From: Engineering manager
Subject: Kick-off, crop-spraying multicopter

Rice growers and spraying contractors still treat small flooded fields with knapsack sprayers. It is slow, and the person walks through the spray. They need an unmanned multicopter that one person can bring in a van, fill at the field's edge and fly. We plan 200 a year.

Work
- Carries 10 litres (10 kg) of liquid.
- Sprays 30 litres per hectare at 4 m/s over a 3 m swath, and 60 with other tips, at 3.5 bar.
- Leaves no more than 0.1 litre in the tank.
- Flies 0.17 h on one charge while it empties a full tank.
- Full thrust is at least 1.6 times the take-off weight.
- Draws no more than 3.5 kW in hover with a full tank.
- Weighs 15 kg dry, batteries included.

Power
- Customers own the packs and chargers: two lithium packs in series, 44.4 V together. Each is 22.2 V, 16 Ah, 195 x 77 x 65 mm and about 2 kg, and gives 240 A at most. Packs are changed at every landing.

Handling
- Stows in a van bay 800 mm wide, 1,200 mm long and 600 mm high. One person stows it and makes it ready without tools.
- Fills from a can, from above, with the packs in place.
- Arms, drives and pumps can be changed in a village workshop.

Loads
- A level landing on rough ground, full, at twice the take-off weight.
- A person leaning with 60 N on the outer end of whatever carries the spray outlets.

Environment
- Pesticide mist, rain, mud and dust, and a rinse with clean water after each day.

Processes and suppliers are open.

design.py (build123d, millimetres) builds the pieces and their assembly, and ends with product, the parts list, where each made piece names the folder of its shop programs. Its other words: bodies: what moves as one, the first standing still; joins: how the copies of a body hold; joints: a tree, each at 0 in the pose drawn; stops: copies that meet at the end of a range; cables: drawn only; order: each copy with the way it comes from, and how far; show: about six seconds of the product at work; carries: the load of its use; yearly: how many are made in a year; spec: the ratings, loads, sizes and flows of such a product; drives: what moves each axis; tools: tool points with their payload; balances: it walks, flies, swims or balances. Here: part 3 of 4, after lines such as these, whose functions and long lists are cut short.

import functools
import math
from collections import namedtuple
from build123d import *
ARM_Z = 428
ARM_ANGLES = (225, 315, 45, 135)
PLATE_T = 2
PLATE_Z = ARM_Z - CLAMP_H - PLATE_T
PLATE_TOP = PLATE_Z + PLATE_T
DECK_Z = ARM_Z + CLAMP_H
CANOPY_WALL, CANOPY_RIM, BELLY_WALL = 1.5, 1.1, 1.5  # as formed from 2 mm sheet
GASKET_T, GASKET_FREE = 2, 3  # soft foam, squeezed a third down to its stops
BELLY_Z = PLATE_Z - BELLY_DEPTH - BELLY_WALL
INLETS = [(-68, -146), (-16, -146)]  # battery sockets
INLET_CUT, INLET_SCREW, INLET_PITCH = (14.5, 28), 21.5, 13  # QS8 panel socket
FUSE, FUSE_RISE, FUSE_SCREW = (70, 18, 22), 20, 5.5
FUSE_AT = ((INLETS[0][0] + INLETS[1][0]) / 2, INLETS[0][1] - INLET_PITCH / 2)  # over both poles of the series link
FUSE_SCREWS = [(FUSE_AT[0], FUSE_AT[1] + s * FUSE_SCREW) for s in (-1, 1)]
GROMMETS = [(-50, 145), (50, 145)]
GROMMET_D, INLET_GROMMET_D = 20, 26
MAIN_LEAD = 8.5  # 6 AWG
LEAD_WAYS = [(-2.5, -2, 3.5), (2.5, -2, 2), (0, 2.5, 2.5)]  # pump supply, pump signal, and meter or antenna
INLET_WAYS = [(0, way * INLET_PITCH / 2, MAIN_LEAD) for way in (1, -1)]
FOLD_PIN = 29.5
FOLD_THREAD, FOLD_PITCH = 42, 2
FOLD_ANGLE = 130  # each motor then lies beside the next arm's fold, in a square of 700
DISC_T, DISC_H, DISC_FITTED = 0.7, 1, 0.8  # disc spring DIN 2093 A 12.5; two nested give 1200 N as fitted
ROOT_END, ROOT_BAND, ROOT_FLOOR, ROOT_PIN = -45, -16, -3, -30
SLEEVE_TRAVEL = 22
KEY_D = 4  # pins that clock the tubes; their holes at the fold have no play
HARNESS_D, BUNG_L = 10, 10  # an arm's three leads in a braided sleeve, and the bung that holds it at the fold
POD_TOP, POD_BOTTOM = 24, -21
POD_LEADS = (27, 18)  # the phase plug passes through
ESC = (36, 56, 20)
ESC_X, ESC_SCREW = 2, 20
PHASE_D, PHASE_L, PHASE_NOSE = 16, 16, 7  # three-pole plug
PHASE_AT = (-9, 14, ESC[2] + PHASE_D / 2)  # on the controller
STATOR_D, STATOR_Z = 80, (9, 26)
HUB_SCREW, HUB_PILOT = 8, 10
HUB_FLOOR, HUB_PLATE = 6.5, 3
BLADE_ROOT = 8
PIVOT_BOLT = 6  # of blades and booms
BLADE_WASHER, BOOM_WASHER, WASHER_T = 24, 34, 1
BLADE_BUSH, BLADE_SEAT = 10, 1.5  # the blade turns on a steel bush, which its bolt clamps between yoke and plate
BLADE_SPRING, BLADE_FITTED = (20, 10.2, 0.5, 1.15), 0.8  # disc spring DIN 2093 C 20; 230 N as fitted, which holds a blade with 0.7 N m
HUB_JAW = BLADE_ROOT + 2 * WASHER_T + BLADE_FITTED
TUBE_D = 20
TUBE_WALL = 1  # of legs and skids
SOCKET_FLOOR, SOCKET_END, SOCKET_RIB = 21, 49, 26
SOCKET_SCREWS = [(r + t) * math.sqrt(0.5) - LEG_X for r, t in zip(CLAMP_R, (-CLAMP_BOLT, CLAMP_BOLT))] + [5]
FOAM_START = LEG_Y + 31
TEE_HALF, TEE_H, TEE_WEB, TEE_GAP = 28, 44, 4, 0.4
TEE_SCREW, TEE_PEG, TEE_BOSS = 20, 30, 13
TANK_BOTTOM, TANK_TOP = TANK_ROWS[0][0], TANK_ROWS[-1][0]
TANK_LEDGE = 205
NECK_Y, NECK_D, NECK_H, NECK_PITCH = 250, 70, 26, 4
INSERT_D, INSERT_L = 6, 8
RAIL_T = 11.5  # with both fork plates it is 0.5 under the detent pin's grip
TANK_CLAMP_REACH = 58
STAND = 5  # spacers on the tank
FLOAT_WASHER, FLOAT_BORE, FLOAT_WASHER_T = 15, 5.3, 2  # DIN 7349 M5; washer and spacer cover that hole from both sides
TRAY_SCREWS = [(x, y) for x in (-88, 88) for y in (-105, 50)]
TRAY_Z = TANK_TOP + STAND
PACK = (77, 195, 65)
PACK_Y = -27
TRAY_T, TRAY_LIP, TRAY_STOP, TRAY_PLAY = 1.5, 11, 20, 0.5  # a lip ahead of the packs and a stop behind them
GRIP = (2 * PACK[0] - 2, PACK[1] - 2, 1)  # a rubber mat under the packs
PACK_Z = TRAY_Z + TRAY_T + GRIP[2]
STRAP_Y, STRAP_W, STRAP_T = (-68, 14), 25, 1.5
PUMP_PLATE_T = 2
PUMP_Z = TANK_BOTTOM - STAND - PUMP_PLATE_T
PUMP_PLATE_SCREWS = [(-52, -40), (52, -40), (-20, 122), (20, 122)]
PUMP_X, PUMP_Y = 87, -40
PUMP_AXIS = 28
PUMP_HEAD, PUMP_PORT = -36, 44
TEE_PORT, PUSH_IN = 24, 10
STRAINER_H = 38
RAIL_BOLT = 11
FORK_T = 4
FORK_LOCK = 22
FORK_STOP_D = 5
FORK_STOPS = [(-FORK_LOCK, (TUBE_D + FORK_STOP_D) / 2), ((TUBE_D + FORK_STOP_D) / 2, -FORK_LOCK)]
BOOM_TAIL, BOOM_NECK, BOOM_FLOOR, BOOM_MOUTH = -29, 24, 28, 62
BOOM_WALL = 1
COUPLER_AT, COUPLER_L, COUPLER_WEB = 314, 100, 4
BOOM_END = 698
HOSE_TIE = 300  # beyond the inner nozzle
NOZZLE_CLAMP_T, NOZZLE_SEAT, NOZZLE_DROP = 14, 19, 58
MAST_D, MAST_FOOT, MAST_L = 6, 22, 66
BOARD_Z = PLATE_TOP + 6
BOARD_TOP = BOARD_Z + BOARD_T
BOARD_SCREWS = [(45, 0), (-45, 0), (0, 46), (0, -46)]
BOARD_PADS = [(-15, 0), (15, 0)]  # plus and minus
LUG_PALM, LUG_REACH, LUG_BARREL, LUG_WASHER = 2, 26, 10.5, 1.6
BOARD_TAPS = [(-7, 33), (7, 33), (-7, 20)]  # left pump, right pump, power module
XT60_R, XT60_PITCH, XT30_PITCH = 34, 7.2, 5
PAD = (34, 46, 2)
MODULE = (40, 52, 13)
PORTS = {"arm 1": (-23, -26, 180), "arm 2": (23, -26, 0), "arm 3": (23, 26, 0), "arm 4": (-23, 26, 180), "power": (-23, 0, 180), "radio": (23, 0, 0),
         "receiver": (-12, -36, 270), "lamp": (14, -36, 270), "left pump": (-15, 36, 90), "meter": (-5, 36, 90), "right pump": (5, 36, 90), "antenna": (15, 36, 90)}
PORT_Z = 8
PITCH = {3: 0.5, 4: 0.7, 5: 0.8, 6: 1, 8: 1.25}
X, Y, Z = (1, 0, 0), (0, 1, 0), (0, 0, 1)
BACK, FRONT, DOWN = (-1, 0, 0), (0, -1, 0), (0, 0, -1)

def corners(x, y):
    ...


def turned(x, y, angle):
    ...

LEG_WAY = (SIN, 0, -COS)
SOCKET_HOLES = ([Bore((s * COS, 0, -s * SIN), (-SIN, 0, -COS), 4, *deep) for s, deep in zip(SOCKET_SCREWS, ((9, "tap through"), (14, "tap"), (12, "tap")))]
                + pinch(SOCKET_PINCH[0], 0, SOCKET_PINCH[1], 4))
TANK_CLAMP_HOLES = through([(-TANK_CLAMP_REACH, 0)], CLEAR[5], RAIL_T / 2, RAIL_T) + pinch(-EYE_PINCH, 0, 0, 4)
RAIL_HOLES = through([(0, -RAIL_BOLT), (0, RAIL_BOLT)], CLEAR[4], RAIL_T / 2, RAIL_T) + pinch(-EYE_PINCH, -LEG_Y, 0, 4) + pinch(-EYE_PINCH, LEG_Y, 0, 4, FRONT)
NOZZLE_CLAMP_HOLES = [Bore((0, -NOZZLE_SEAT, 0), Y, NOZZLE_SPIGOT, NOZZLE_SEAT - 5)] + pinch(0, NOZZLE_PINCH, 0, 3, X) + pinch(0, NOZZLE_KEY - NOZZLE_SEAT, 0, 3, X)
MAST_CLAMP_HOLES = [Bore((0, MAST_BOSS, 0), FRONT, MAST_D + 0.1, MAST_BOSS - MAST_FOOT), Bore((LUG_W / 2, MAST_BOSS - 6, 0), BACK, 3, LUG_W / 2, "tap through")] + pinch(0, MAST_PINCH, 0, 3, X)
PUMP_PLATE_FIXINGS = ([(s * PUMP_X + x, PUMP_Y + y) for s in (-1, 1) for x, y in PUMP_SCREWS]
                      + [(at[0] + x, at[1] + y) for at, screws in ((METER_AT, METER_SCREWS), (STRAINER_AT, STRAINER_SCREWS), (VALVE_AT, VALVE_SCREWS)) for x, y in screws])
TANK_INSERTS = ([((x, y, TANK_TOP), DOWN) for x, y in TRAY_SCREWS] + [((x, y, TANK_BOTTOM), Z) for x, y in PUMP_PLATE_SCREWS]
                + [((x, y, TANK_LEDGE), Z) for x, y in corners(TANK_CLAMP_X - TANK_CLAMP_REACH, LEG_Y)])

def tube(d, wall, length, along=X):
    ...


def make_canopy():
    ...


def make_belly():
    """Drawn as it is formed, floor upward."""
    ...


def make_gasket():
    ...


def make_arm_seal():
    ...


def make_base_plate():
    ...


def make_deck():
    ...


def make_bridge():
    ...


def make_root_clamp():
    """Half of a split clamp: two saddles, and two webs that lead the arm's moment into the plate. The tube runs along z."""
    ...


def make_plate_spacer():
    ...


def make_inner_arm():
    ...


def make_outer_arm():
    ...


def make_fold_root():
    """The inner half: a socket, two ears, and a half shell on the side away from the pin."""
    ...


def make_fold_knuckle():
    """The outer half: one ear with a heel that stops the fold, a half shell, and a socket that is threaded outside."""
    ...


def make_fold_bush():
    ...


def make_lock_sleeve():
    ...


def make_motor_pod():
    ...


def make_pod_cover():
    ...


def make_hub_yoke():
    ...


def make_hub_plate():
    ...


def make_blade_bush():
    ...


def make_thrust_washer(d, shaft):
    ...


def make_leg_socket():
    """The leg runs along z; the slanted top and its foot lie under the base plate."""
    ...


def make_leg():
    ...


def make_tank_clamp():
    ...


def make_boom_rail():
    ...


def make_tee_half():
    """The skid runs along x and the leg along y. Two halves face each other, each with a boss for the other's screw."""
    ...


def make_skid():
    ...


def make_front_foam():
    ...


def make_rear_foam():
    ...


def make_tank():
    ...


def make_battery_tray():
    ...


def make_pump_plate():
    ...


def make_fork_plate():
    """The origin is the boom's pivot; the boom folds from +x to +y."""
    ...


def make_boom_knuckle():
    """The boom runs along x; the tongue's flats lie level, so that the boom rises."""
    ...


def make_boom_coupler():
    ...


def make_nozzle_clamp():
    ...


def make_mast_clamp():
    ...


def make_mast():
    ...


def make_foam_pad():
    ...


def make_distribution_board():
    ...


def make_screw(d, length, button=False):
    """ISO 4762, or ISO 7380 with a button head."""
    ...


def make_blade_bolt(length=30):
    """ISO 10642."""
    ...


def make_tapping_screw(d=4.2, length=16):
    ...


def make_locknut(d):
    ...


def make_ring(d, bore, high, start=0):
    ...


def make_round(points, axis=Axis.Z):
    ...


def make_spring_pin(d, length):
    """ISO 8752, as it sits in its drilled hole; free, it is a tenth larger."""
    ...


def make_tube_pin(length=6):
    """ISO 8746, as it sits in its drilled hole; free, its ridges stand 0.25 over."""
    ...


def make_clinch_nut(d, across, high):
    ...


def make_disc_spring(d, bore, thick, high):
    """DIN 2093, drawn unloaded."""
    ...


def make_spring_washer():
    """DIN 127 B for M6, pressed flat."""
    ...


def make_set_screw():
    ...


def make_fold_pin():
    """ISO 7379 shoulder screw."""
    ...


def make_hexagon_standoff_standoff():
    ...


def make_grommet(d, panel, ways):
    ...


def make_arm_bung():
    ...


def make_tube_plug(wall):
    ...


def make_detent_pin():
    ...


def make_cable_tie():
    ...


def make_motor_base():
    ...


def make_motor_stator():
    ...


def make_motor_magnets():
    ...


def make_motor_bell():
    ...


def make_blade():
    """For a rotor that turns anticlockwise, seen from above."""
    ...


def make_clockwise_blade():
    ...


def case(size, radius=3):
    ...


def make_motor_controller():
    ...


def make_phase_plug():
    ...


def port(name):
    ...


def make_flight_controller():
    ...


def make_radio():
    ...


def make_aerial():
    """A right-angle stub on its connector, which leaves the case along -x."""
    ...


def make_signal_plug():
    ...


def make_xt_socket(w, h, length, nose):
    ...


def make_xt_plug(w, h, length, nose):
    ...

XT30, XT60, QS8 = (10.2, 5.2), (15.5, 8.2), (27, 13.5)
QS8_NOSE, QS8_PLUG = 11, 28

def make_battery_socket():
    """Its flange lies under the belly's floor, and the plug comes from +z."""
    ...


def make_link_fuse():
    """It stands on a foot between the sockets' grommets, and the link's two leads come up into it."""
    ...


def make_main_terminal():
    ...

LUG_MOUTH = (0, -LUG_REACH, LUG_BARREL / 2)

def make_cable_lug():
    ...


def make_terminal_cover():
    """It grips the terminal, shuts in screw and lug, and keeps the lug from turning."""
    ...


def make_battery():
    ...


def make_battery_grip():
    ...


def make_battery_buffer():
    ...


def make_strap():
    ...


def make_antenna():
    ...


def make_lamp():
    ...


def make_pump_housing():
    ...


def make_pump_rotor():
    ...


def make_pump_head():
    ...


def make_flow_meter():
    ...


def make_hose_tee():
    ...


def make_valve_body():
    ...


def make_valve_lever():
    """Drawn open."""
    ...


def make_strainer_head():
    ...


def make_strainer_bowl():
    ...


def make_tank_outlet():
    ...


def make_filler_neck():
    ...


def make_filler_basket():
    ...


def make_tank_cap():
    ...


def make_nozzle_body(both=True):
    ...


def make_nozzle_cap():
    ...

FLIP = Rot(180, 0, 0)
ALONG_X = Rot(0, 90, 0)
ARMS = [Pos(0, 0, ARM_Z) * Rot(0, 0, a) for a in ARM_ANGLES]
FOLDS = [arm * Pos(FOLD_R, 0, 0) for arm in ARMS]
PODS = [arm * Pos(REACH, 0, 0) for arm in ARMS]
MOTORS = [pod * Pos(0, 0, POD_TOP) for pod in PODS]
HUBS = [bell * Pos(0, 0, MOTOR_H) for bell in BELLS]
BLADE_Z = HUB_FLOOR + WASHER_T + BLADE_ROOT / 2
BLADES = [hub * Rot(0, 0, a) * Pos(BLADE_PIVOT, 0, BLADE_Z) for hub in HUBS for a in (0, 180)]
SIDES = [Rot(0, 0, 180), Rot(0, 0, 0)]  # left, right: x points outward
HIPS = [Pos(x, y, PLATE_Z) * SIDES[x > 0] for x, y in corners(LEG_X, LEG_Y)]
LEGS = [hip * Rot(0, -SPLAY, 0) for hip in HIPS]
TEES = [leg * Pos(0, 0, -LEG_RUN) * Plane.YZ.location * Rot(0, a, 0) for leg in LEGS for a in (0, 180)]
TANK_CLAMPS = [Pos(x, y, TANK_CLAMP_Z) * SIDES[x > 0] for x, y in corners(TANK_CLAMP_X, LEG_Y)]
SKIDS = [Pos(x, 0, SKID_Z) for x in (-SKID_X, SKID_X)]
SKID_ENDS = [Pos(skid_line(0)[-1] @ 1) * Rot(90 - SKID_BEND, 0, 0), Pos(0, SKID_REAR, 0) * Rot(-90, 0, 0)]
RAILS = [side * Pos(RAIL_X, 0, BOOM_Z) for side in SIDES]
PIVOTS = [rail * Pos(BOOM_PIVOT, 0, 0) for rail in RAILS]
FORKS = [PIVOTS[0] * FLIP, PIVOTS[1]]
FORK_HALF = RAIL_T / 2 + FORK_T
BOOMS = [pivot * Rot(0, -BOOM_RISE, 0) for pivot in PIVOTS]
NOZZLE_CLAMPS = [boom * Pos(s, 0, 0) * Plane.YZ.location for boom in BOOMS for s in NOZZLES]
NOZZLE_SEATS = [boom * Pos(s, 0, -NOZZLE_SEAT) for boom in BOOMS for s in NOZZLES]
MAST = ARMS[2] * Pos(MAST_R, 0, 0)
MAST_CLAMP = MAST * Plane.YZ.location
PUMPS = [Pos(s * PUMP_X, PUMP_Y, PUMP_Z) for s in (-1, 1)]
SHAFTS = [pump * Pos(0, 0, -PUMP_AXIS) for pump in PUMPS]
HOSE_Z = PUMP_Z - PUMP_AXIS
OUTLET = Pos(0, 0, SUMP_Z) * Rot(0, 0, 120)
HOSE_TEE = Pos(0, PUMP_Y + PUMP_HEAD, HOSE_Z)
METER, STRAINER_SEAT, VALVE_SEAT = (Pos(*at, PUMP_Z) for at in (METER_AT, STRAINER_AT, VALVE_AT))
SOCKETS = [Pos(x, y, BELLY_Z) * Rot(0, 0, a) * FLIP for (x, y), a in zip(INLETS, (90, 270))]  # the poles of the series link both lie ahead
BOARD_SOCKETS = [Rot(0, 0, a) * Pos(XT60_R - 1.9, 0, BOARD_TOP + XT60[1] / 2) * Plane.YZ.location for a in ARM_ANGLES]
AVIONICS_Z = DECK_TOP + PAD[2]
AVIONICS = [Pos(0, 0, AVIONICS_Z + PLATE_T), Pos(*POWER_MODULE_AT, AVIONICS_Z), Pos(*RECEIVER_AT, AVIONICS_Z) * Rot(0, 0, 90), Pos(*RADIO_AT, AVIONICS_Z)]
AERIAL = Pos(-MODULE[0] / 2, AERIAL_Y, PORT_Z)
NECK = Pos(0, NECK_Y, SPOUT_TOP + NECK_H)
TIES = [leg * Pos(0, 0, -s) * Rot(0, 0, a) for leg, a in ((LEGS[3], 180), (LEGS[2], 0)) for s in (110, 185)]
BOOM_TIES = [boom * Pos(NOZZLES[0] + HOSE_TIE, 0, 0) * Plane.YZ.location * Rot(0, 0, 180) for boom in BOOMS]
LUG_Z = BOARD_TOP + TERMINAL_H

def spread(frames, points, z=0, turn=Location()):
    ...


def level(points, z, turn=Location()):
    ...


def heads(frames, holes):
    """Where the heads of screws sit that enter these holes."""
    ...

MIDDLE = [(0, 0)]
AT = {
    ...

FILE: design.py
    "Hub plate": spread(HUBS, MIDDLE, HUB_FLOOR + HUB_JAW),
    "Hub screw": spread(HUBS, corners(HUB_SCREW, HUB_SCREW), HUB_FLOOR + HUB_JAW + HUB_PLATE),
    "Blade bolt": spread(BLADES, MIDDLE, -BLADE_Z, FLIP),
    "Blade nut": spread(BLADES, MIDDLE, HUB_FLOOR + HUB_JAW + HUB_PLATE - BLADE_Z),
    "Blade bush": spread(BLADES, MIDDLE, HUB_FLOOR - BLADE_SEAT - BLADE_Z),
    "Blade washer": [blade * Pos(0, 0, z) for blade in BLADES for z in (HUB_FLOOR - BLADE_Z, BLADE_ROOT / 2)],
    "Blade spring": spread(BLADES, MIDDLE, BLADE_ROOT / 2 + WASHER_T),
    "Anticlockwise blade": BLADES[0:2] + BLADES[4:6],
    "Clockwise blade": BLADES[2:4] + BLADES[6:8],
    "Leg socket": LEGS,
    "Socket screw": spread(HIPS, [(SOCKET_SCREWS[-1], 0)], PLATE_T),
    "Socket clamp screw": heads(LEGS, SOCKET_HOLES[3:4]),
    "Leg": spread(LEGS, MIDDLE, -SOCKET_FLOOR),
    "Tee half": TEES,
    "Tee screw": spread(TEES, [(-TEE_SCREW, TEE_SCREW)], TEE_WEB),
    "Skid": SKIDS,
    "Front foam": SKIDS,
    "Rear foam": spread(SKIDS, [(0, FOAM_START)]),
    "Skid plug": [skid * end for skid in SKIDS for end in SKID_ENDS],
    "Cable tie": TIES + BOOM_TIES,
    "Tank": [Location()],
    "Tank insert": [Plane(at, z_dir=-Vector(way)).location for at, way in TANK_INSERTS],
    "Tank spacer": level(TRAY_SCREWS, TANK_TOP) + level(PUMP_PLATE_SCREWS, TANK_BOTTOM - STAND),
    "Tank washer": level(TRAY_SCREWS, TRAY_Z + TRAY_T) + level(PUMP_PLATE_SCREWS, PUMP_Z, FLIP),
    "Tank screw": level(TRAY_SCREWS, TRAY_Z + TRAY_T + FLOAT_WASHER_T) + level(PUMP_PLATE_SCREWS, PUMP_Z - FLOAT_WASHER_T, FLIP),
    "Tank clamp": TANK_CLAMPS,
    "Ledge screw": spread(TANK_CLAMPS, [(-TANK_CLAMP_REACH, 0)], -RAIL_T / 2, FLIP),
    "Tank clamp screw": heads(TANK_CLAMPS, TANK_CLAMP_HOLES[1:2]),
    "Tank outlet": [OUTLET],
    "Filler neck": [NECK],
    "Filler basket": [NECK],
    "Cap seal": [NECK],
    "Tank cap": [NECK],
    "Battery tray": [Pos(0, 0, TRAY_Z)],
    "Battery grip": [Pos(0, PACK_Y, TRAY_Z + TRAY_T)],
    "Battery buffer": level([(0, PACK_Y + way * (PACK[1] / 2 + TRAY_PLAY + GRIP[2] / 2)) for way in (-1, 1)], TRAY_Z + 2 * TRAY_T),
    "Battery": level([(-PACK[0] / 2, PACK_Y), (PACK[0] / 2, PACK_Y)], PACK_Z),
    "Battery strap": level([(0, y) for y in STRAP_Y], TRAY_Z),
    "Battery socket": SOCKETS,
    "Battery socket screw": spread(SOCKETS, [(-INLET_SCREW, 0), (INLET_SCREW, 0)], 3),
    "Battery plug": spread(SOCKETS, MIDDLE, 8),
    "Link fuse": [Pos(*FUSE_AT, PLATE_TOP)],
    "Fuse screw": level(FUSE_SCREWS, PLATE_Z, FLIP),
    "Pump plate": [Pos(0, 0, PUMP_Z)],
    "Pump housing": PUMPS,
    "Pump stator": SHAFTS,
    "Pump diaphragm": SHAFTS,
    "Pump rotor": SHAFTS,
    "Pump head": [shaft * Pos(0, PUMP_HEAD, 0) * Rot(0, a, 0) for shaft, a in zip(SHAFTS, (180, 0))],
    "Pump plate screw": level(PUMP_PLATE_FIXINGS, PUMP_Z + PUMP_PLATE_T),
    "Flow meter": [METER],
    "Hose tee": [HOSE_TEE],
    "Inlet pipe": [HOSE_TEE * side * Pos(TEE_PORT - PUSH_IN, 0, 0) for side in SIDES],
    "Valve body": [VALVE_SEAT],
    "Valve lever": [VALVE_SEAT],
    "Strainer head": [STRAINER_SEAT],
    "Strainer bowl": [STRAINER_SEAT * Pos(0, 0, -STRAINER_H)],
    "Boom rail": RAILS,
    "Rail clamp screw": heads(RAILS, RAIL_HOLES[2::2]),
    "Fork plate": [fork * Pos(0, 0, way * z * (RAIL_T + FORK_T) / 2) for fork, way in zip(FORKS, (-1, 1)) for z in (-1, 1)],
    "Fork stop": spread(FORKS, FORK_STOPS, -10),
    "Fork bolt": spread(RAILS, [(0, -RAIL_BOLT), (0, RAIL_BOLT)], FORK_HALF),
    "Fork nut": spread(RAILS, [(0, -RAIL_BOLT), (0, RAIL_BOLT)], -FORK_HALF, FLIP),
    "Boom bolt": spread(PIVOTS, MIDDLE, FORK_HALF),
    "Boom nut": spread(PIVOTS, MIDDLE, -FORK_HALF, FLIP),
    "Boom washer": [pivot * Pos(0, 0, z) for pivot in PIVOTS for z in (-RAIL_T / 2, RAIL_T / 2 - 1)],
    "Detent pin": spread(PIVOTS, [(-FORK_LOCK, 0)], FORK_HALF),
    "Boom knuckle": BOOMS,
    "Inner boom": spread(BOOMS, [(BOOM_FLOOR, 0)]),
    "Boom coupler": spread(BOOMS, [(COUPLER_AT, 0)], 0, ALONG_X),
    "Outer boom": spread(BOOMS, [(COUPLER_AT + COUPLER_WEB / 2, 0)]),
    "Boom plug": spread(BOOMS, [(BOOM_END, 0)], 0, ALONG_X),
    "Nozzle clamp": NOZZLE_CLAMPS,
    "Nozzle clamp screw": heads(NOZZLE_CLAMPS, NOZZLE_CLAMP_HOLES[1:2]),
    "Nozzle key screw": heads(NOZZLE_CLAMPS, NOZZLE_CLAMP_HOLES[3:4]),
    "Inner nozzle": NOZZLE_SEATS[0::2],
    "Outer nozzle": NOZZLE_SEATS[1::2],
    "Nozzle cap": spread(NOZZLE_SEATS, MIDDLE, -NOZZLE_DROP),
    "Mast clamp": [MAST_CLAMP],
    "Mast clamp screw": heads([MAST_CLAMP], MAST_CLAMP_HOLES[2:3]),
    "Mast set screw": heads([MAST_CLAMP], MAST_CLAMP_HOLES[1:2]),
    "Mast": [MAST * Pos(0, 0, MAST_FOOT)],
    "Antenna": [MAST * Pos(0, 0, MAST_FOOT + MAST_L)],
    "Distribution board": [Pos(0, 0, BOARD_Z)],
    "Board spacer": level(BOARD_SCREWS, PLATE_TOP),
    "Board screw": level(BOARD_SCREWS, BOARD_TOP),
    "Main terminal": level(BOARD_PADS, BOARD_TOP),
    "Cable lug": level(BOARD_PADS, LUG_Z),
    "Terminal washer": level(BOARD_PADS, LUG_Z + LUG_PALM),
    "Terminal screw": level(BOARD_PADS, LUG_Z + LUG_PALM + LUG_WASHER),
    "Terminal cover": level(BOARD_PADS, BOARD_TOP),
    "Arm socket": BOARD_SOCKETS,
    "Arm plug": spread(BOARD_SOCKETS, MIDDLE, 9.5),
    "Small socket": level(BOARD_TAPS, BOARD_TOP),
    "Small plug": level(BOARD_TAPS, BOARD_TOP + 4),
    "Foam pad": spread(AVIONICS, MIDDLE, -PAD[2]),
    "Flight controller": AVIONICS[0:1],
    "Power module": AVIONICS[1:2],
    "Receiver": AVIONICS[2:3],
    "Receiver aerial": [AVIONICS[2] * AERIAL],
    "Data radio": AVIONICS[3:4],
    "Radio aerial": [AVIONICS[3] * AERIAL],
    "Signal plug": [AVIONICS[0] * port(name) for name in PORTS],
}
INLET_PIPE_L = PUMP_X - PUMP_PORT - TEE_PORT + 2 * PUSH_IN
INNER_BOOM_L = COUPLER_AT - COUPLER_WEB / 2 - BOOM_FLOOR
OUTER_BOOM_L = BOOM_END - COUPLER_AT - COUPLER_WEB / 2


def copies(name, piece):
    return [place * piece for place in AT[name]]


if __name__ == "__main__":
    assembly = Compound(children=[
        *copies("Base plate", make_base_plate()),  # Base plate
        *copies("Deck", make_deck()),  # Deck
        *copies("Bridge", make_bridge()),  # Bridge
        *copies("Bridge screw", make_screw(3, 8, True)),  # Bridge screw
        *copies("Root clamp", make_root_clamp()),  # Root clamp
        *copies("Arm dowel", make_spring_pin(KEY_D, 8)),  # Arm dowel
        *copies("Clamp bolt", make_screw(4, 60)),  # Clamp bolt
        *copies("Clamp nut", make_clinch_nut(4, 7.9, 2)),  # Clamp nut
        *copies("Plate spacer", make_plate_spacer()),  # Plate spacer
        *copies("Spacer screw", make_screw(4, 10, True)),  # Spacer screw
        *copies("Canopy", make_canopy()),  # Canopy
        *copies("Gasket", make_gasket()),  # Gasket
        *copies("Gasket stop", make_ring(6, 3.2, GASKET_T)),  # Gasket stop
        *copies("Arm seal", make_arm_seal()),  # Arm seal
        *copies("Canopy screw", make_screw(3, 8, True)),  # Canopy screw
        *copies("Press nut", make_clinch_nut(3, 6.3, 1.5)),  # Press nut
        *copies("Lamp", make_lamp()),  # Lamp
        *copies("Belly", make_belly()),  # Belly
        *copies("Belly post", make_hexagon_standoff_standoff()),  # Belly post
        *copies("Post screw", make_screw(3, 8, True)),  # Post screw
        *copies("Grommet", make_grommet(GROMMET_D, BELLY_WALL, [(0, 0, 15)])),  # Grommet
        *copies("Lead grommet", make_grommet(GROMMET_D, PLATE_T, LEAD_WAYS)),  # Lead grommet
        *copies("Inlet grommet", make_grommet(INLET_GROMMET_D, PLATE_T, INLET_WAYS)),  # Inlet grommet
        *copies("Inner arm", make_inner_arm()),  # Inner arm
        *copies("Arm bung", make_arm_bung()),  # Arm bung
        *copies("Fold root", make_fold_root()),  # Fold root
        *copies("Fold knuckle", make_fold_knuckle()),  # Fold knuckle
        *copies("Fold bush", make_fold_bush()),  # Fold bush
        *copies("Fold spring", make_disc_spring(12.5, 6.2, DISC_T, DISC_H)),  # Fold spring
        *copies("Fold pin", make_fold_pin()),  # Fold pin
        *copies("Fold nut", make_locknut(5)),  # Fold nut
        *copies("Lock sleeve", make_lock_sleeve()),  # Lock sleeve
        *copies("Tube pin", make_tube_pin()),  # Tube pin
        *copies("Outer arm", make_outer_arm()),  # Outer arm
        *copies("Motor pod", make_motor_pod()),  # Motor pod
        *copies("Pod clamp screw", make_screw(4, 16)),  # Pod clamp screw
        *copies("Pod key screw", make_screw(3, 5, True)),  # Pod key screw
        *copies("Pod cover", make_pod_cover()),  # Pod cover
        *copies("Cover screw", make_screw(3, 8, True)),  # Cover screw
        *copies("Motor controller", make_motor_controller()),  # Motor controller
        *copies("Phase plug", make_phase_plug()),  # Phase plug
        *copies("Controller screw", make_screw(3, 6, True)),  # Controller screw
        *copies("Motor screw", make_screw(4, 8)),  # Motor screw
        *copies("Motor base", make_motor_base()),  # Motor base
        *copies("Motor stator", make_motor_stator()),  # Motor stator
        *copies("Motor bearing outer ring", make_ring(24, 16.3, 6)),  # Motor bearing outer ring
        *copies("Motor bearing inner ring", make_ring(15.8, 12, 6)),  # Motor bearing inner ring
        *copies("Motor magnets", make_motor_magnets()),  # Motor magnets
        *copies("Motor bell", make_motor_bell()),  # Motor bell
        *copies("Hub yoke", make_hub_yoke()),  # Hub yoke
        *copies("Hub plate", make_hub_plate()),  # Hub plate
        *copies("Hub screw", make_screw(3, 25)),  # Hub screw
        *copies("Blade bolt", make_blade_bolt()),  # Blade bolt
        *copies("Blade nut", make_locknut(PIVOT_BOLT)),  # Blade nut
        *copies("Blade bush", make_blade_bush()),  # Blade bush
        *copies("Blade washer", make_thrust_washer(BLADE_WASHER, BLADE_BUSH)),  # Blade washer
        *copies("Blade spring", make_disc_spring(*BLADE_SPRING)),  # Blade spring
        *copies("Anticlockwise blade", make_blade()),  # Anticlockwise blade
        *copies("Clockwise blade", make_clockwise_blade()),  # Clockwise blade
        *copies("Leg socket", make_leg_socket()),  # Leg socket
        *copies("Socket screw", make_screw(4, 12)),  # Socket screw
        *copies("Socket clamp screw", make_screw(4, 16)),  # Socket clamp screw
        *copies("Leg", make_leg()),  # Leg
        *copies("Tee half", make_tee_half()),  # Tee half
        *copies("Tee screw", make_tapping_screw()),  # Tee screw
        *copies("Skid", make_skid()),  # Skid
        *copies("Front foam", make_front_foam()),  # Front foam
        *copies("Rear foam", make_rear_foam()),  # Rear foam
        *copies("Skid plug", make_tube_plug(TUBE_WALL)),  # Skid plug
        *copies("Cable tie", make_cable_tie()),  # Cable tie
        *copies("Tank", make_tank()),  # Tank
        *copies("Tank insert", make_ring(INSERT_D, 5, INSERT_L, -INSERT_L)),  # Tank insert
        *copies("Tank spacer", make_ring(FLOAT_WASHER, FLOAT_BORE, STAND)),  # Tank spacer
        *copies("Tank washer", make_ring(FLOAT_WASHER, FLOAT_BORE, FLOAT_WASHER_T)),  # Tank washer
        *copies("Tank screw", make_screw(5, 16)),  # Tank screw
        *copies("Tank clamp", make_tank_clamp()),  # Tank clamp
        *copies("Ledge screw", make_screw(5, 20)),  # Ledge screw
        *copies("Tank clamp screw", make_screw(4, 16)),  # Tank clamp screw
        *copies("Tank outlet", make_tank_outlet()),  # Tank outlet
        *copies("Filler neck", make_filler_neck()),  # Filler neck
        *copies("Filler basket", make_filler_basket()),  # Filler basket
        *copies("Cap seal", make_ring(NECK_D - 0.6, 58, 2)),  # Cap seal
        *copies("Tank cap", make_tank_cap()),  # Tank cap
        *copies("Battery tray", make_battery_tray()),  # Battery tray
        *copies("Battery grip", make_battery_grip()),  # Battery grip
        *copies("Battery buffer", make_battery_buffer()),  # Battery buffer
        *copies("Battery", make_battery()),  # Battery
        *copies("Battery strap", make_strap()),  # Battery strap
        *copies("Battery socket", make_battery_socket()),  # Battery socket
        *copies("Battery socket screw", make_screw(3, 10, True)),  # Battery socket screw
        *copies("Battery plug", make_xt_plug(*QS8, QS8_PLUG, QS8_NOSE)),  # Battery plug
        *copies("Link fuse", make_link_fuse()),  # Link fuse
        *copies("Fuse screw", make_screw(3, 8, True)),  # Fuse screw
        *copies("Pump plate", make_pump_plate()),  # Pump plate
        *copies("Pump housing", make_pump_housing()),  # Pump housing
        *copies("Pump stator", make_round([(26, 24.8), (26, 42), (60, 42), (60, 24.8)], Axis.Y)),  # Pump stator
        *copies("Pump diaphragm", make_round([(-22, 0), (-22, 38), (-20, 38), (-20, 30), (-6, 30), (-6, 25.2), (-14.2, 25.2), (-14.2, 0)], Axis.Y)),  # Pump diaphragm
        *copies("Pump rotor", make_pump_rotor()),  # Pump rotor
        *copies("Pump head", make_pump_head()),  # Pump head
        *copies("Pump plate screw", make_screw(4, 8, True)),  # Pump plate screw
        *copies("Flow meter", make_flow_meter()),  # Flow meter
        *copies("Hose tee", make_hose_tee()),  # Hose tee
        *copies("Inlet pipe", tube(12, 1.5, INLET_PIPE_L)),  # Inlet pipe
        *copies("Valve body", make_valve_body()),  # Valve body
        *copies("Valve lever", make_valve_lever()),  # Valve lever
        *copies("Strainer head", make_strainer_head()),  # Strainer head
        *copies("Strainer bowl", make_strainer_bowl()),  # Strainer bowl
        *copies("Boom rail", make_boom_rail()),  # Boom rail
        *copies("Rail clamp screw", make_screw(4, 16)),  # Rail clamp screw
        *copies("Fork plate", make_fork_plate()),  # Fork plate
        *copies("Fork stop", make_spring_pin(FORK_STOP_D, 20)),  # Fork stop
        *copies("Fork bolt", make_screw(4, 30, True)),  # Fork bolt
        *copies("Fork nut", make_locknut(4)),  # Fork nut
        *copies("Boom bolt", make_screw(PIVOT_BOLT, 30, True)),  # Boom bolt
        *copies("Boom nut", make_locknut(PIVOT_BOLT)),  # Boom nut
        *copies("Boom washer", make_thrust_washer(BOOM_WASHER, PIVOT_BOLT)),  # Boom washer
        *copies("Detent pin", make_detent_pin()),  # Detent pin
        *copies("Boom knuckle", make_boom_knuckle()),  # Boom knuckle
        *copies("Inner boom", tube(TUBE_D, BOOM_WALL, INNER_BOOM_L)),  # Inner boom
        *copies("Boom coupler", make_boom_coupler()),  # Boom coupler
        *copies("Outer boom", tube(TUBE_D, BOOM_WALL, OUTER_BOOM_L)),  # Outer boom
        *copies("Boom plug", make_tube_plug(BOOM_WALL)),  # Boom plug
        *copies("Nozzle clamp", make_nozzle_clamp()),  # Nozzle clamp
        *copies("Nozzle clamp screw", make_screw(3, 16)),  # Nozzle clamp screw
        *copies("Nozzle key screw", make_screw(3, 16)),  # Nozzle key screw
        *copies("Inner nozzle", make_nozzle_body()),  # Inner nozzle
        *copies("Outer nozzle", make_nozzle_body(False)),  # Outer nozzle
        *copies("Nozzle cap", make_nozzle_cap()),  # Nozzle cap
        *copies("Mast clamp", make_mast_clamp()),  # Mast clamp
        *copies("Mast clamp screw", make_screw(3, 16)),  # Mast clamp screw
        *copies("Mast set screw", make_set_screw()),  # Mast set screw

        *copies("Mast", make_mast()),  # Mast
        *copies("Antenna", make_antenna()),  # Antenna
        *copies("Distribution board", make_distribution_board()),  # Distribution board
        *copies("Board spacer", make_ring(6, 3.2, BOARD_Z - PLATE_TOP)),  # Board spacer
        *copies("Board screw", make_screw(3, 12)),  # Board screw
        *copies("Main terminal", make_main_terminal()),  # Main terminal
        *copies("Cable lug", make_cable_lug()),  # Cable lug
        *copies("Terminal washer", make_spring_washer()),  # Terminal washer
        *copies("Terminal screw", make_screw(6, 12, True)),  # Terminal screw
        *copies("Terminal cover", make_terminal_cover()),  # Terminal cover
        *copies("Arm socket", make_xt_socket(*XT60, 9.5, 7.7)),  # Arm socket
        *copies("Arm plug", make_xt_plug(*XT60, 16, 7.7)),  # Arm plug
        *copies("Small socket", make_xt_socket(*XT30, 4, 5)),  # Small socket
        *copies("Small plug", make_xt_plug(*XT30, 10, 5)),  # Small plug
        *copies("Foam pad", make_foam_pad()),  # Foam pad
        *copies("Flight controller", make_flight_controller()),  # Flight controller
        *copies("Power module", case(MODULE)),  # Power module
        *copies("Receiver", case(MODULE)),  # Receiver
        *copies("Receiver aerial", make_aerial()),  # Receiver aerial
        *copies("Data radio", make_radio()),  # Data radio
        *copies("Radio aerial", make_aerial()),  # Radio aerial
        *copies("Signal plug", make_signal_plug()),  # Signal plug
    ])


# The product

ANODISED, CARBON, BLACK, YELLOW = "black anodised", "#1b1b1f plastic", "black plastic", "#f2b21c plastic"
MOTOR = "brushless outrunner motor 8017, 130 KV, 12 cells, 60 A peak, on two 6901 bearings"
PUMP = "diaphragm pump with brushless motor, driver and 0.35 MPa bypass relief valve, 44 V 60 W, 2.5 L/min"
STRAINER = "line strainer with bowl, 50 mesh, 12 mm push-in"
VALVE = "shut-off ball valve, 12 mm push-in, 1 MPa"
RECEIVER = "radio control receiver 2.4 GHz, 5 V, with right-angle SMA stub aerial"
RADIO = "telemetry radio 900 MHz, 5 V 2 W, with right-angle SMA stub aerial"
# Four 015 tips give 2.5 L/min at 3.5 bar; 03 tips take the pumps' full 5 L/min
NOZZLE = "spray nozzle set: bodies with anti-drip valve, 8 mm push-in ports and cross-drilled spigot, quarter-turn caps with keyed flat fan tips 110-015"


def made(name, material, finish, **more):
    return {"folder": name.lower().replace(" ", "_"), "material": material, "finish": finish, **more}


def unit(name, material, finish, grams, **more):
    return {"bought": name, "material": material, "finish": finish, "grams": grams, **more}


def screw(name):
    return {"bought": name, "finish": "stainless steel"}


def male(d, start, end, pitch=None):
    return {"male": True, "d": d, "pitch": pitch or PITCH[d], "from": start, "to": end}


def female(*sizes):
    return {**male(*sizes), "male": False}


def every(*names):
    return [f"{name}-{k + 1}" for name in names for k in range(len(AT[name]))]


def share(i, count, *names):
    """The copies of these pieces that belong to limb i of so many."""
    return [copy for name in names for copy in every(name)[i * len(AT[name]) // count:(i + 1) * len(AT[name]) // count]]


def one(name, i=0):
    return f"{name}-{i + 1}"


def spot(frame, *at):
    return tuple((frame * Pos(*at)).position) if at else tuple(frame.position)


def aim(frame, way):
    return tuple(Vector(spot(frame, *way)) - frame.position)


BLADE_NAMES = [one(("Anticlockwise blade", "Clockwise blade")[k // 2 % 2], k // 4 * 2 + k % 2) for k in range(8)]
MOTOR_FIXED, MOTOR_TURNING = ("Motor base", "Motor stator", "Motor bearing outer ring"), ("Motor bell", "Motor magnets", "Motor bearing inner ring")
SIDE_NAMES = ("left", "right")
OPEN = SLEEVE_TRAVEL / FOLD_PITCH * 360
PIN_OUT = 28
# Before the arms fold, each pair of blades is laid back along its arm
STOWED = {f"blade {k + 1}": 90 * (-1) ** k for k in range(8)}
PARKED = {f"rotor {i + 1}": (a + 90) * (-1) ** i % 360 for i, a in enumerate(ARM_ANGLES)}

BODIES, JOINTS, STOPS, DRIVES = {"frame": ["Base plate-1"]}, [], [], []
for i in range(4):
    arm, lock, rotor = f"arm {i + 1}", f"lock {i + 1}", f"rotor {i + 1}"
    BODIES[arm] = share(i, 4, "Tube pin")[2:] + share(
        i, 4, "Fold knuckle", "Outer arm", "Motor pod", "Pod clamp screw", "Pod key screw", "Pod cover", "Cover screw", "Motor controller", "Phase plug", "Controller screw", "Motor screw", *MOTOR_FIXED)
    BODIES[lock] = [one("Lock sleeve", i)]
    BODIES[rotor] = share(i, 4, *MOTOR_TURNING, "Hub yoke", "Hub plate", "Hub screw", "Blade bolt", "Blade nut", "Blade bush", "Blade washer", "Blade spring")
    # The sleeve locks the arm for flight. Folded, the disc springs' friction holds it with 3 N m, set by the nut; a slope of 10 degrees asks 0.8.
    JOINTS += [
        {"name": arm, "type": "hinge", "on": "frame", "moves": arm, "at": spot(FOLDS[i], 0, FOLD_PIN, 0), "axis": Z, "range": [0, FOLD_ANGLE], "after": {lock: OPEN} | STOWED | PARKED,
         "holds_by": [one("Fold bush", i), one("Fold knuckle", i)]},
        {"name": lock, "type": "screw", "on": arm, "moves": lock, "at": spot(FOLDS[i]), "axis": aim(FOLDS[i], X), "pitch": FOLD_PITCH, "range": [0, OPEN]},
        {"name": rotor, "type": "hinge", "on": arm, "moves": rotor, "at": spot(MOTORS[i]), "axis": (Z, DOWN)[i % 2]}]
    STOPS += [{"joint": arm, "at": at, "between": [one("Fold knuckle", i), one("Fold root", i)]} for at in (0, FOLD_ANGLE)]
    STOPS += [{"joint": lock, "at": 0, "between": [one("Lock sleeve", i), one("Fold root", i)]}, {"joint": lock, "at": OPEN, "between": [one("Lock sleeve", i), one("Tube pin", 4 * i + 2)]}]
    # 130 rpm a volt gives 0.074 N m an ampere: 33 A for good, 58 A at peak. The controllers hold 4700 rpm at most, which lifts 120 N;
    # that takes 38.6 V at the motor, and packs at 44.4 V give 38.9 V under all four rotors
    DRIVES.append({"joint": rotor, "by": [one("Motor stator", i), one("Motor bell", i)], "rated": 2.4, "peak": 4.3, "speed": 28200, "brake": False})
for k, name in enumerate(BLADE_NAMES):
    blade = f"blade {k + 1}"
    BODIES[blade] = [name]
    JOINTS.append({"name": blade, "type": "hinge", "on": f"rotor {k // 2 + 1}", "moves": blade, "at": spot(BLADES[k]), "axis": Z, "range": [-90, 90], "holds_by": [one("Blade washer", 2 * k + 1), name]})
    STOPS += [{"joint": blade, "at": at, "between": [name, one("Hub yoke", k // 2)]} for at in (-90, 90)]
for i, side in enumerate(SIDE_NAMES):
    boom, pin, pump = f"{side} boom", f"{side} pin", f"{side} pump"
    BODIES[boom] = share(i, 2, "Boom knuckle", "Inner boom", "Boom coupler", "Outer boom", "Boom plug", "Nozzle clamp", "Nozzle clamp screw", "Nozzle key screw", "Inner nozzle", "Outer nozzle", "Nozzle cap") + [one("Cable tie", 4 + i)]
    BODIES[pin], BODIES[pump] = [one("Detent pin", i)], [one("Pump rotor", i)]
    JOINTS += [
        {"name": pin, "type": "slide", "on": "frame", "moves": pin, "at": spot(AT["Detent pin"][i]), "axis": Z, "range": [0, PIN_OUT], "comes_out": True},
        {"name": boom, "type": "hinge", "on": "frame", "moves": boom, "at": spot(PIVOTS[i]), "axis": (DOWN, Z)[i], "range": [0, 90], "after": {pin: PIN_OUT}, "holds_by": [one("Boom washer", 2 * i + 1), one("Boom knuckle", i)]},
        {"name": pump, "type": "hinge", "on": "frame", "moves": pump, "at": spot(SHAFTS[i]), "axis": Y}]
    STOPS += [{"joint": boom, "at": at, "between": [one("Boom knuckle", i), one("Fork stop", 2 * i + k)]} for k, at in enumerate((0, 90))]
    DRIVES.append({"joint": pump, "by": [one("Pump stator", i), one("Pump rotor", i)], "rated": 0.15, "peak": 0.3, "speed": 21000, "brake": False})
BODIES["valve"] = ["Valve lever-1"]
JOINTS.append({"name": "valve", "type": "hinge", "on": "frame", "moves": "valve", "at": spot(VALVE_SEAT), "axis": Z, "range": [0, 90], "holds_by": ["Valve body-1", "Valve lever-1"]})
STOPS += [{"joint": "valve", "at": at, "between": ["Valve lever-1", "Valve body-1"]} for at in (0, 90)]
BODIES["cap"] = ["Tank cap-1"]
JOINTS.append({"name": "cap", "type": "screw", "on": "frame", "moves": "cap", "at": spot(NECK), "axis": Z, "pitch": NECK_PITCH, "range": [0, 1800], "comes_out": True})

JOINS = [[a, b, how] for piece, other, how in (
    ("Fold root", "Inner arm", "glue"), ("Fold knuckle", "Outer arm", "glue"), ("Motor pod", "Outer arm", "clamp"), ("Leg socket", "Leg", "clamp"), ("Tank clamp", "Leg", "clamp"),
    ("Boom knuckle", "Inner boom", "glue"), ("Boom coupler", "Inner boom", "glue"), ("Boom coupler", "Outer boom", "glue"), ("Boom plug", "Outer boom", "press"),
    ("Antenna", "Mast", "glue"), ("Lamp", "Canopy", "glue"), ("Tank outlet", "Tank", "weld"), ("Filler neck", "Tank", "weld"), ("Gasket", "Base plate", "glue"), ("Arm seal", "Inner arm", "glue"),
    ("Front foam", "Skid", "press"), ("Rear foam", "Skid", "press"), ("Battery plug", "Battery socket", "press"), ("Arm plug", "Arm socket", "press"), ("Small plug", "Small socket", "press"),
    ("Phase plug", "Motor controller", "press"), ("Arm bung", "Inner arm", "press"), ("Inlet pipe", "Pump head", "press"), ("Terminal cover", "Main terminal", "clamp"),
) for a, b in zip(every(piece), every(other))]
JOINS += [[a, b, how] for piece, b, how in (
    ("Main terminal", "Distribution board-1", "press"), ("Tank insert", "Tank-1", "press"), ("Arm socket", "Distribution board-1", "solder"), ("Small socket", "Distribution board-1", "solder"),
    ("Signal plug", "Flight controller-1", "press"), ("Filler basket", "Filler neck-1", "rests"), ("Mast clamp", "Inner arm-3", "clamp"),
    ("Battery strap", "Battery tray-1", "tie"), ("Battery strap", "Battery-1", "tie"), ("Battery strap", "Battery-2", "tie"),
    ("Battery grip", "Battery tray-1", "glue"), ("Battery buffer", "Battery tray-1", "glue"), ("Inlet pipe", "Hose tee-1", "press"), ("Clamp nut", "Base plate-1", "press"),
    ("Lead grommet", "Base plate-1", "press"), ("Inlet grommet", "Base plate-1", "press"),
) for a in every(piece)]
JOINS += [[nut, "Base plate-1", "press"] for nut in every("Press nut")[:-4]] + [[nut, "Deck-1", "press"] for nut in every("Press nut")[-4:]]
JOINS += [[pad, "Deck-1" if k else "Bridge-1", "glue"] for k, pad in enumerate(every("Foam pad"))] + [[one("Cable tie", 4 + i), one("Outer boom", i), "tie"] for i in range(2)]
JOINS += [[pad, module, "glue"] for pad, module in zip(every("Foam pad"), every("Flight controller", "Power module", "Receiver", "Data radio"))]
for i in range(4):
    side = (0, 1, 1, 0)[i]
    JOINS += [[one("Arm dowel", i), one("Root clamp", 2 * i), "press"]]
    JOINS += [[pin, one(("Fold root", "Fold knuckle")[k // 2], i), "press"] for k, pin in enumerate(share(i, 4, "Tube pin"))]
    JOINS += [[half, held, "clamp"] for half in share(i, 4, "Tee half") for held in (one("Leg", i), one("Skid", side))] + [[one("Boom rail", side), one("Leg", i), "clamp"]]
    JOINS += [[one("Skid plug", i), one("Skid", i // 2), "press"], [one("Cable tie", i), one("Leg", 3 - i // 2), "tie"]]
    JOINS += [[one("Nozzle clamp", i), one(("Inner boom", "Outer boom")[i % 2], i // 2), "clamp"]] + [[one("Fork stop", i), plate, "press"] for plate in share(i // 2, 2, "Fork plate")]


def put(names, way=Z, travel=40):
    return {"put": [names] if isinstance(names, str) else names, "from": tuple(way), "travel": travel}


def drive_in(names, travel=25, way=Z):
    """One step for each copy, along its own axis."""
    return [put(name, aim(AT[name.rpartition("-")[0]][int(name.rpartition("-")[2]) - 1], way), travel) for name in names]


def group(name, first, steps, way=Z, travel=60):
    return [{"group": name, "steps": [{"put": [first]}, *steps]}, put("@" + name, way, travel)]


def arm_steps(i):
    mine = lambda *names: share(i, 4, *names)
    out = aim(ARMS[i], X)
    cover = group(f"cover {i + 1}", one("Pod cover", i), [put(mine("Motor controller")), put(mine("Controller screw"), DOWN), *drive_in(mine("Phase plug"))], DOWN, 70)
    pod = group(f"pod {i + 1}", one("Motor pod", i), [put(mine(*MOTOR_FIXED, *MOTOR_TURNING)), put(mine("Motor screw"), DOWN, 60), *cover, put(mine("Cover screw"), DOWN)], out)
    return group(f"arm {i + 1}", one("Inner arm", i), [
        put(mine("Arm seal"), out, 150), *([put("Mast clamp-1", out, 120), *drive_in(every("Mast clamp screw"))] if i == 2 else []),
        put(mine("Arm bung"), out), put(mine("Fold root"), out, 60), *drive_in(mine("Tube pin")[:2]),
        put(mine("Fold knuckle"), out, 60), put(mine("Fold bush")), *drive_in(mine("Fold spring")), put(mine("Fold pin"), Z, 45), put(mine("Fold nut"), DOWN),
        put(mine("Lock sleeve"), out, 90), put(mine("Outer arm"), out, 60), *drive_in(mine("Tube pin")[2:]),
        *pod, put(mine("Pod key screw")), *drive_in(mine("Pod clamp screw"))], Z, 80)


def propeller_steps(i):
    mine = lambda *names: share(i, 4, *names)
    return group(f"propeller {i + 1}", one("Hub yoke", i), [
        put(mine("Blade bush")), put(mine("Blade washer")[0::2]), put(BLADE_NAMES[2 * i:2 * i + 2]), put(mine("Blade washer")[1::2]), put(mine("Blade spring")),
        put(mine("Hub plate")), put(mine("Blade bolt"), DOWN), put(mine("Blade nut"))]) + [put(mine("Hub screw"))]


def skid_steps(i):
    legs = ((0, 3), (1, 2))[i]
    out, inward = aim(LEGS[legs[0]], X), aim(LEGS[legs[0]], BACK)
    skid = group(f"skid {i + 1}", one("Skid", i), [{"put": [one("Front foam", i)], "along": one("Skid", i)}, put(one("Rear foam", i), Y, 190), *drive_in(share(i, 2, "Skid plug"))], out)
    return [put([one("Tee half", 2 * k + 1) for k in legs], inward), *skid, put([one("Tee half", 2 * k) for k in legs], out),
            *drive_in([c for k in legs for c in share(k, 4, "Tee screw")])]


def boom_steps(i):
    mine = lambda *names: share(i, 2, *names)
    out, down = aim(BOOMS[i], X), aim(BOOMS[i], DOWN)
    boom = group(f"boom {i + 1}", one("Boom knuckle", i), [
        put(mine("Inner boom"), out, 50), put(mine("Nozzle clamp")[0], out, 130), put(mine("Boom coupler"), out, 60), put(mine("Outer boom"), out, 60), put(mine("Nozzle clamp")[1], out, 30),
        put(mine("Boom plug"), out), *drive_in(mine("Nozzle clamp screw")), put(mine("Inner nozzle", "Outer nozzle", "Nozzle cap"), down), *drive_in(mine("Nozzle key screw"))], Z, 30)
    return group(f"rail {i + 1}", mine("Fork plate")[0], [
        put(mine("Fork stop")), put(mine("Boom rail")), put(mine("Boom washer")[0]), *boom, put(mine("Boom washer")[1]), put(mine("Fork plate")[1]),
        put(mine("Fork bolt", "Boom bolt")), put(mine("Fork nut", "Boom nut"), DOWN), put(mine("Detent pin"))], aim(HIPS[i], LEG_WAY), 200) + drive_in(mine("Rail clamp screw"))


def pump_parts(i):
    return share(i, 2, "Pump housing", "Pump stator", "Pump diaphragm", "Pump rotor", "Pump head")


ORDER = [
    {"put": ["Base plate-1"]}, put(every("Lead grommet", "Inlet grommet"), Z, 10),
    put(every("Press nut")[:-4] + every("Clamp nut", "Belly post"), DOWN), put(every("Post screw")[:-4]), put(every("Plate spacer", "Gasket")), put(every("Gasket stop")), put(every("Spacer screw")[:4], DOWN),
    *drive_in(every("Leg socket"), 60, DOWN), put(every("Socket screw")), put(every("Root clamp")[0::2]), put(every("Arm dowel")),
    *(step for i in range(4) for step in arm_steps(i)),
    put(every("Root clamp")[1::2]), *group("deck", "Deck-1", [put(every("Press nut")[-4:], DOWN)]), put(every("Spacer screw")[4:]), put(every("Clamp bolt"), Z, 65),
    put("Link fuse-1"), put(every("Fuse screw"), DOWN),
    *group("belly", "Belly-1", [put(every("Grommet"))], DOWN, 70), put(every("Post screw")[-4:], DOWN), put(every("Battery socket"), DOWN), put(every("Battery socket screw"), DOWN),
    put(every("Board spacer"), Z, 60), *group("board", "Distribution board-1", [put(every("Arm socket", "Small socket", "Main terminal"))]), put(every("Board screw"), Z, 60), put(every("Small plug"), Z, 60),
    *({"put": [one("Arm plug", i)], "path": [aim(ARMS[i], (9, 0, 0)), (0, 0, 12), aim(ARMS[i], (-15, 0, 0)), (0, 0, 60)]} for i in range(4)),
    *(put(every(name), Z, 60) for name in ("Cable lug", "Terminal washer", "Terminal screw", "Terminal cover")), put("Bridge-1"), put(every("Bridge screw")),
    *group("tank", "Tank-1", [
        *drive_in(every("Tank insert")), put("Tank outlet-1", DOWN), put("Filler neck-1"), put(every("Tank clamp"), DOWN, 80), put(every("Ledge screw"), DOWN, 60),
        put(every("Tank spacer")[:4]), put("Battery tray-1"), put(every("Tank washer")[:4]), put(every("Tank screw")[:4] + every("Battery grip", "Battery buffer")), put(every("Tank spacer")[4:], DOWN),
        *group("pumps", "Pump plate-1", [
            put(every("Strainer head", "Strainer bowl"), DOWN), put(every("Valve body", "Valve lever"), DOWN),
            put("Flow meter-1", FRONT, 2 * PUSH_IN), put(every("Pump plate screw")[8:]),  # the meter slides onto its short hose, which stands in the strainer
            put(pump_parts(0), DOWN), put(every("Pump plate screw")[:4]), put("Inlet pipe-1", X), put("Hose tee-1", X), put("Inlet pipe-2", X),
            put(pump_parts(1), X, 70), put(every("Pump plate screw")[4:8])], DOWN, 70),
        put(every("Tank washer")[4:], DOWN, 70), put(every("Tank screw")[4:], DOWN, 70), put("Filler basket-1", Z, 80), put("Cap seal-1"), put("Tank cap-1")], DOWN, 100),
    *drive_in(every("Leg"), 230, DOWN), *drive_in(every("Socket clamp screw", "Tank clamp screw")),
    *boom_steps(0), *boom_steps(1), *skid_steps(0), *skid_steps(1),
    put(every("Foam pad")), *group("controller", "Flight controller-1", drive_in(every("Signal plug"), 12, X)), put(every("Power module", "Receiver", "Receiver aerial", "Data radio", "Radio aerial")),
    {"put": every("Cable tie"), "in_place": "tied"},
    *group("canopy", "Canopy-1", drive_in(every("Lamp")), Z, 120), put(every("Canopy screw")),
    put("Mast-1"), *drive_in(every("Mast set screw")), put("Antenna-1"),
    *(step for i in range(4) for step in propeller_steps(i)),
    *({"put": [pack], "path": [(0, 0, TRAY_LIP), (0, -300, 0)]} for pack in every("Battery")), {"put": every("Battery strap"), "in_place": "tied"}, put(every("Battery plug"), DOWN, 15),
]


def cable(d, finish, *stops):
    """Stops are (point) or (point, direction) on the frame, or (body, point, direction). Where no direction is given, it runs on smoothly."""
    stops = [("frame", s, None) if len(s) == 3 and not isinstance(s[0], str) else ("frame", *s) if len(s) == 2 else s for s in stops]
    points = [Vector(s[1]) for s in stops]
    smooth = lambda k: (points[k + 1] - points[k]).normalized() + (points[k] - points[k - 1]).normalized()
    return {"d": d, "finish": finish, "through": [[body, list(points[k]), list((smooth(k) if way is None else Vector(way)).normalized())] for k, (body, _, way) in enumerate(stops)]}


def on(body, frame, at, way=X):
    return body, spot(frame, *at), way and aim(frame, way)


def from_port(name):
    return on("frame", AVIONICS[0] * port(name), (5, 0, 0))


def harness(i):
    """From its bung through the fold. Loose turns in the outer tube hold 65 mm, which pay out when the arm folds."""
    arm, swing, quarter = f"arm {i + 1}", 9, 22
    turns = [on(arm, PODS[i], (ESC_X - ESC[0] / 2 + quarter * k, *turned(swing, 0, 90 * k - 45)), (quarter, *turned(0, swing * math.pi / 2, 90 * k - 45))) for k in range(-15, 1)]
    return [to_bung(i, 0, 0), on("frame", FOLDS[i], (ROOT_FLOOR, 0, 0)), on(arm, FOLDS[i], (17, swing / 2, 0), (2, 1, 0)), *turns]


def to_bung(i, y, z):
    return on("frame", FOLDS[i], (ROOT_FLOOR - BUNG_L, y, z))


def phase_lead(i, k):
    """A loop of 95 mm over the controller, so that the cover comes down far enough to pull the plug."""
    x, y, z = PHASE_AT
    x, z, arm = x + ESC_X, z + POD_BOTTOM + 3.5 * k, f"arm {i + 1}"
    return [on(arm, PODS[i], at, way) for at, way in (((x, y - PHASE_L, z), FRONT), ((x, -19, z), FRONT), ((x + 13, -32, z), X), ((x + 27, -19, z), (0.4, 1, 0)),
                                                      ((POD_LEADS[0], -3.5 * k, POD_TOP), Z), ((POD_LEADS[0], -3.5 * k, POD_TOP + STATOR_Z[0] - 1.5), Z))]


def out_of_belly(i, way):
    (x, y), (dx, dy, _) = GROMMETS[i], LEAD_WAYS[way]
    return [((x + dx, y + dy, PLATE_TOP + 3), DOWN), ((x + dx, y + dy, BELLY_Z - 4), DOWN)]


def down_the_leg(i, way):
    s, (dx, dy, _) = 2 * i - 1, LEAD_WAYS[way]
    return [*out_of_belly(i, way), (s * 85 + dx, 128 + dy, BELLY_Z - 36), *(on("frame", tie, (dx, 17 + dy, 0), DOWN) for tie in TIES[2 * i:2 * i + 2]),
            (s * 195 + dx, 98 + dy, TANK_LEDGE - 32), (s * 150 + dx, 95 + dy, TANK_BOTTOM)]


RED, DARK, GREY, HOSE = "red rubber", "black rubber", "grey rubber", "#e6e8dc plastic"
PORT_LEVEL = AVIONICS_Z + PORT_Z
PACK_FRONT = PACK_Y - PACK[1] / 2

# Rail 44.4 V: two 22.2 V packs of 240 A, QS8 plugs of 300 A, a series link with a 300 A fuse between their sockets, and 6 AWG leads to two covered 250 A terminals on the distribution board.
#   Pumps: 5 A fuse, XT30 plug, twin 20 AWG lead, driver inside the pump; 1.4 A each.
#   Power module: 5 A fuse, XT30 plug, twin 22 AWG lead; 0.4 A.
# Rail 5 V, 3 A from the power module, through the flight controller: receiver, data radio, antenna, lamp and flow meter, each on its own plug.
# Signals: one lead from the flight controller to each motor controller and each pump.
# Stop: the transmitter disarms; controllers and pumps stop without a signal. Either battery plug cuts all drives.
#   After landing and plugging-in the motor controllers get no signal until 30 s after the lamp's button is pressed.
CABLES = []
for i in range(4):
    sx, sy = corners(1, 1)[i]
    for way, finish in ((1, RED), (-1, DARK)):
        CABLES.append(cable(4.5, finish, on("frame", AT["Arm plug"][i], (way * XT60_PITCH / 2, 0, 16), Z), on("frame", ARMS[i], (140, way * 3.6, -6)), to_bung(i, way * 2.3, -1.2)))
    CABLES.append(cable(2, GREY, from_port(f"arm {i + 1}"), (sx * 37, sy * 29, PORT_LEVEL), (sx * 41, sy * 35, DECK_Z - 3), on("frame", ARMS[i], (82, 0, 7)), to_bung(i, 0, 3)))
    CABLES += [cable(HARNESS_D, "black fabric", *harness(i)), *(cable(3.2, DARK, *phase_lead(i, k)) for k in (-1, 0, 1))]
LINK = [(x, y - INLET_PITCH / 2) for x, y in INLETS]
CABLES += [cable(MAIN_LEAD, DARK, ((*pole, BELLY_Z + 7), Z), ((*pole, PLATE_TOP + FUSE_RISE), Z)) for pole in LINK]
for i, (x, y) in enumerate(INLETS):
    pack, pad, pole = (2 * i - 1) * PACK[0] / 2, BOARD_PADS[i][0], y + INLET_PITCH / 2
    for way, finish in zip((1, -1), ((RED, DARK), (DARK, RED))[i]):
        start = pack + 13 - 6 * way
        CABLES.append(cable(MAIN_LEAD, finish, ((start, PACK_FRONT, PACK_Z + 13), FRONT), (0.6 * start + 0.4 * x, y - (11, 16)[i] + 4 * way, PACK_Z + 25 + way),
                            ((x, y + way * INLET_PITCH / 2, BELLY_Z - 8 - QS8_PLUG), Z)))
    CABLES.append(cable(MAIN_LEAD, (RED, DARK)[i], ((x, pole, BELLY_Z + 7), Z), ((x, pole, PLATE_TOP + 2), Z), (0.8 * x + 0.2 * pad, pole + 17, ARM_Z + 10), ((pad, -52, ARM_Z + 1), Y),
                        on("frame", AT["Cable lug"][i], LUG_MOUTH, Y)))
    CABLES.append(cable(3.5, "white rubber", ((pack + 20, PACK_FRONT, PACK_Z + 54), FRONT), ((pack + 26, PACK_FRONT - 20, PACK_Z + 34), DOWN), ((pack + 30, PACK_FRONT, PACK_Z + 14), Y)))  # balance lead, tucked in
for i, side in enumerate(SIDE_NAMES):
    s, (x, y), boom = 2 * i - 1, BOARD_TAPS[i], f"{side} boom"
    inner, outer = NOZZLE_SEATS[2 * i:2 * i + 2]
    CABLES += [
        cable(3.5, DARK, ((x, y, BOARD_TOP + 14), Z), ((x + s * 3, y + 16, BOARD_TOP + 29), Y), (s * 30, 110, ARM_Z + 6), *down_the_leg(i, 0), ((s * PUMP_X, PUMP_Y + 72, HOSE_Z + 8), FRONT)),
        cable(2, GREY, from_port(f"{side} pump"), ((s * 15 - 8, 108, PORT_LEVEL - 3), Y), (s * 42, 132, DECK_Z - 8), *down_the_leg(i, 1), ((s * PUMP_X, PUMP_Y + 72, HOSE_Z), FRONT)),
        cable(8, HOSE, ((s * (PUMP_X + PUMP_PORT), PUMP_Y + PUMP_HEAD, HOSE_Z), (s, 0, 0)), (s * 185, -45, HOSE_Z - 13), ((s * 270, 0, HOSE_Z - 24), (s, 0, 0)), on(boom, inner, (-70, 0, -22), None), on(boom, inner, (-24, 0, -13))),
        cable(8, HOSE, on(boom, inner, (24, 0, -13)), on(boom, inner, (140, 0, -22)), on(boom, inner, (HOSE_TIE, 0, 2)), on(boom, outer, (-24, 0, -13)))]


def port_of(seat, y, way):
    return on("frame", seat, (0, y, -PUMP_AXIS), way)
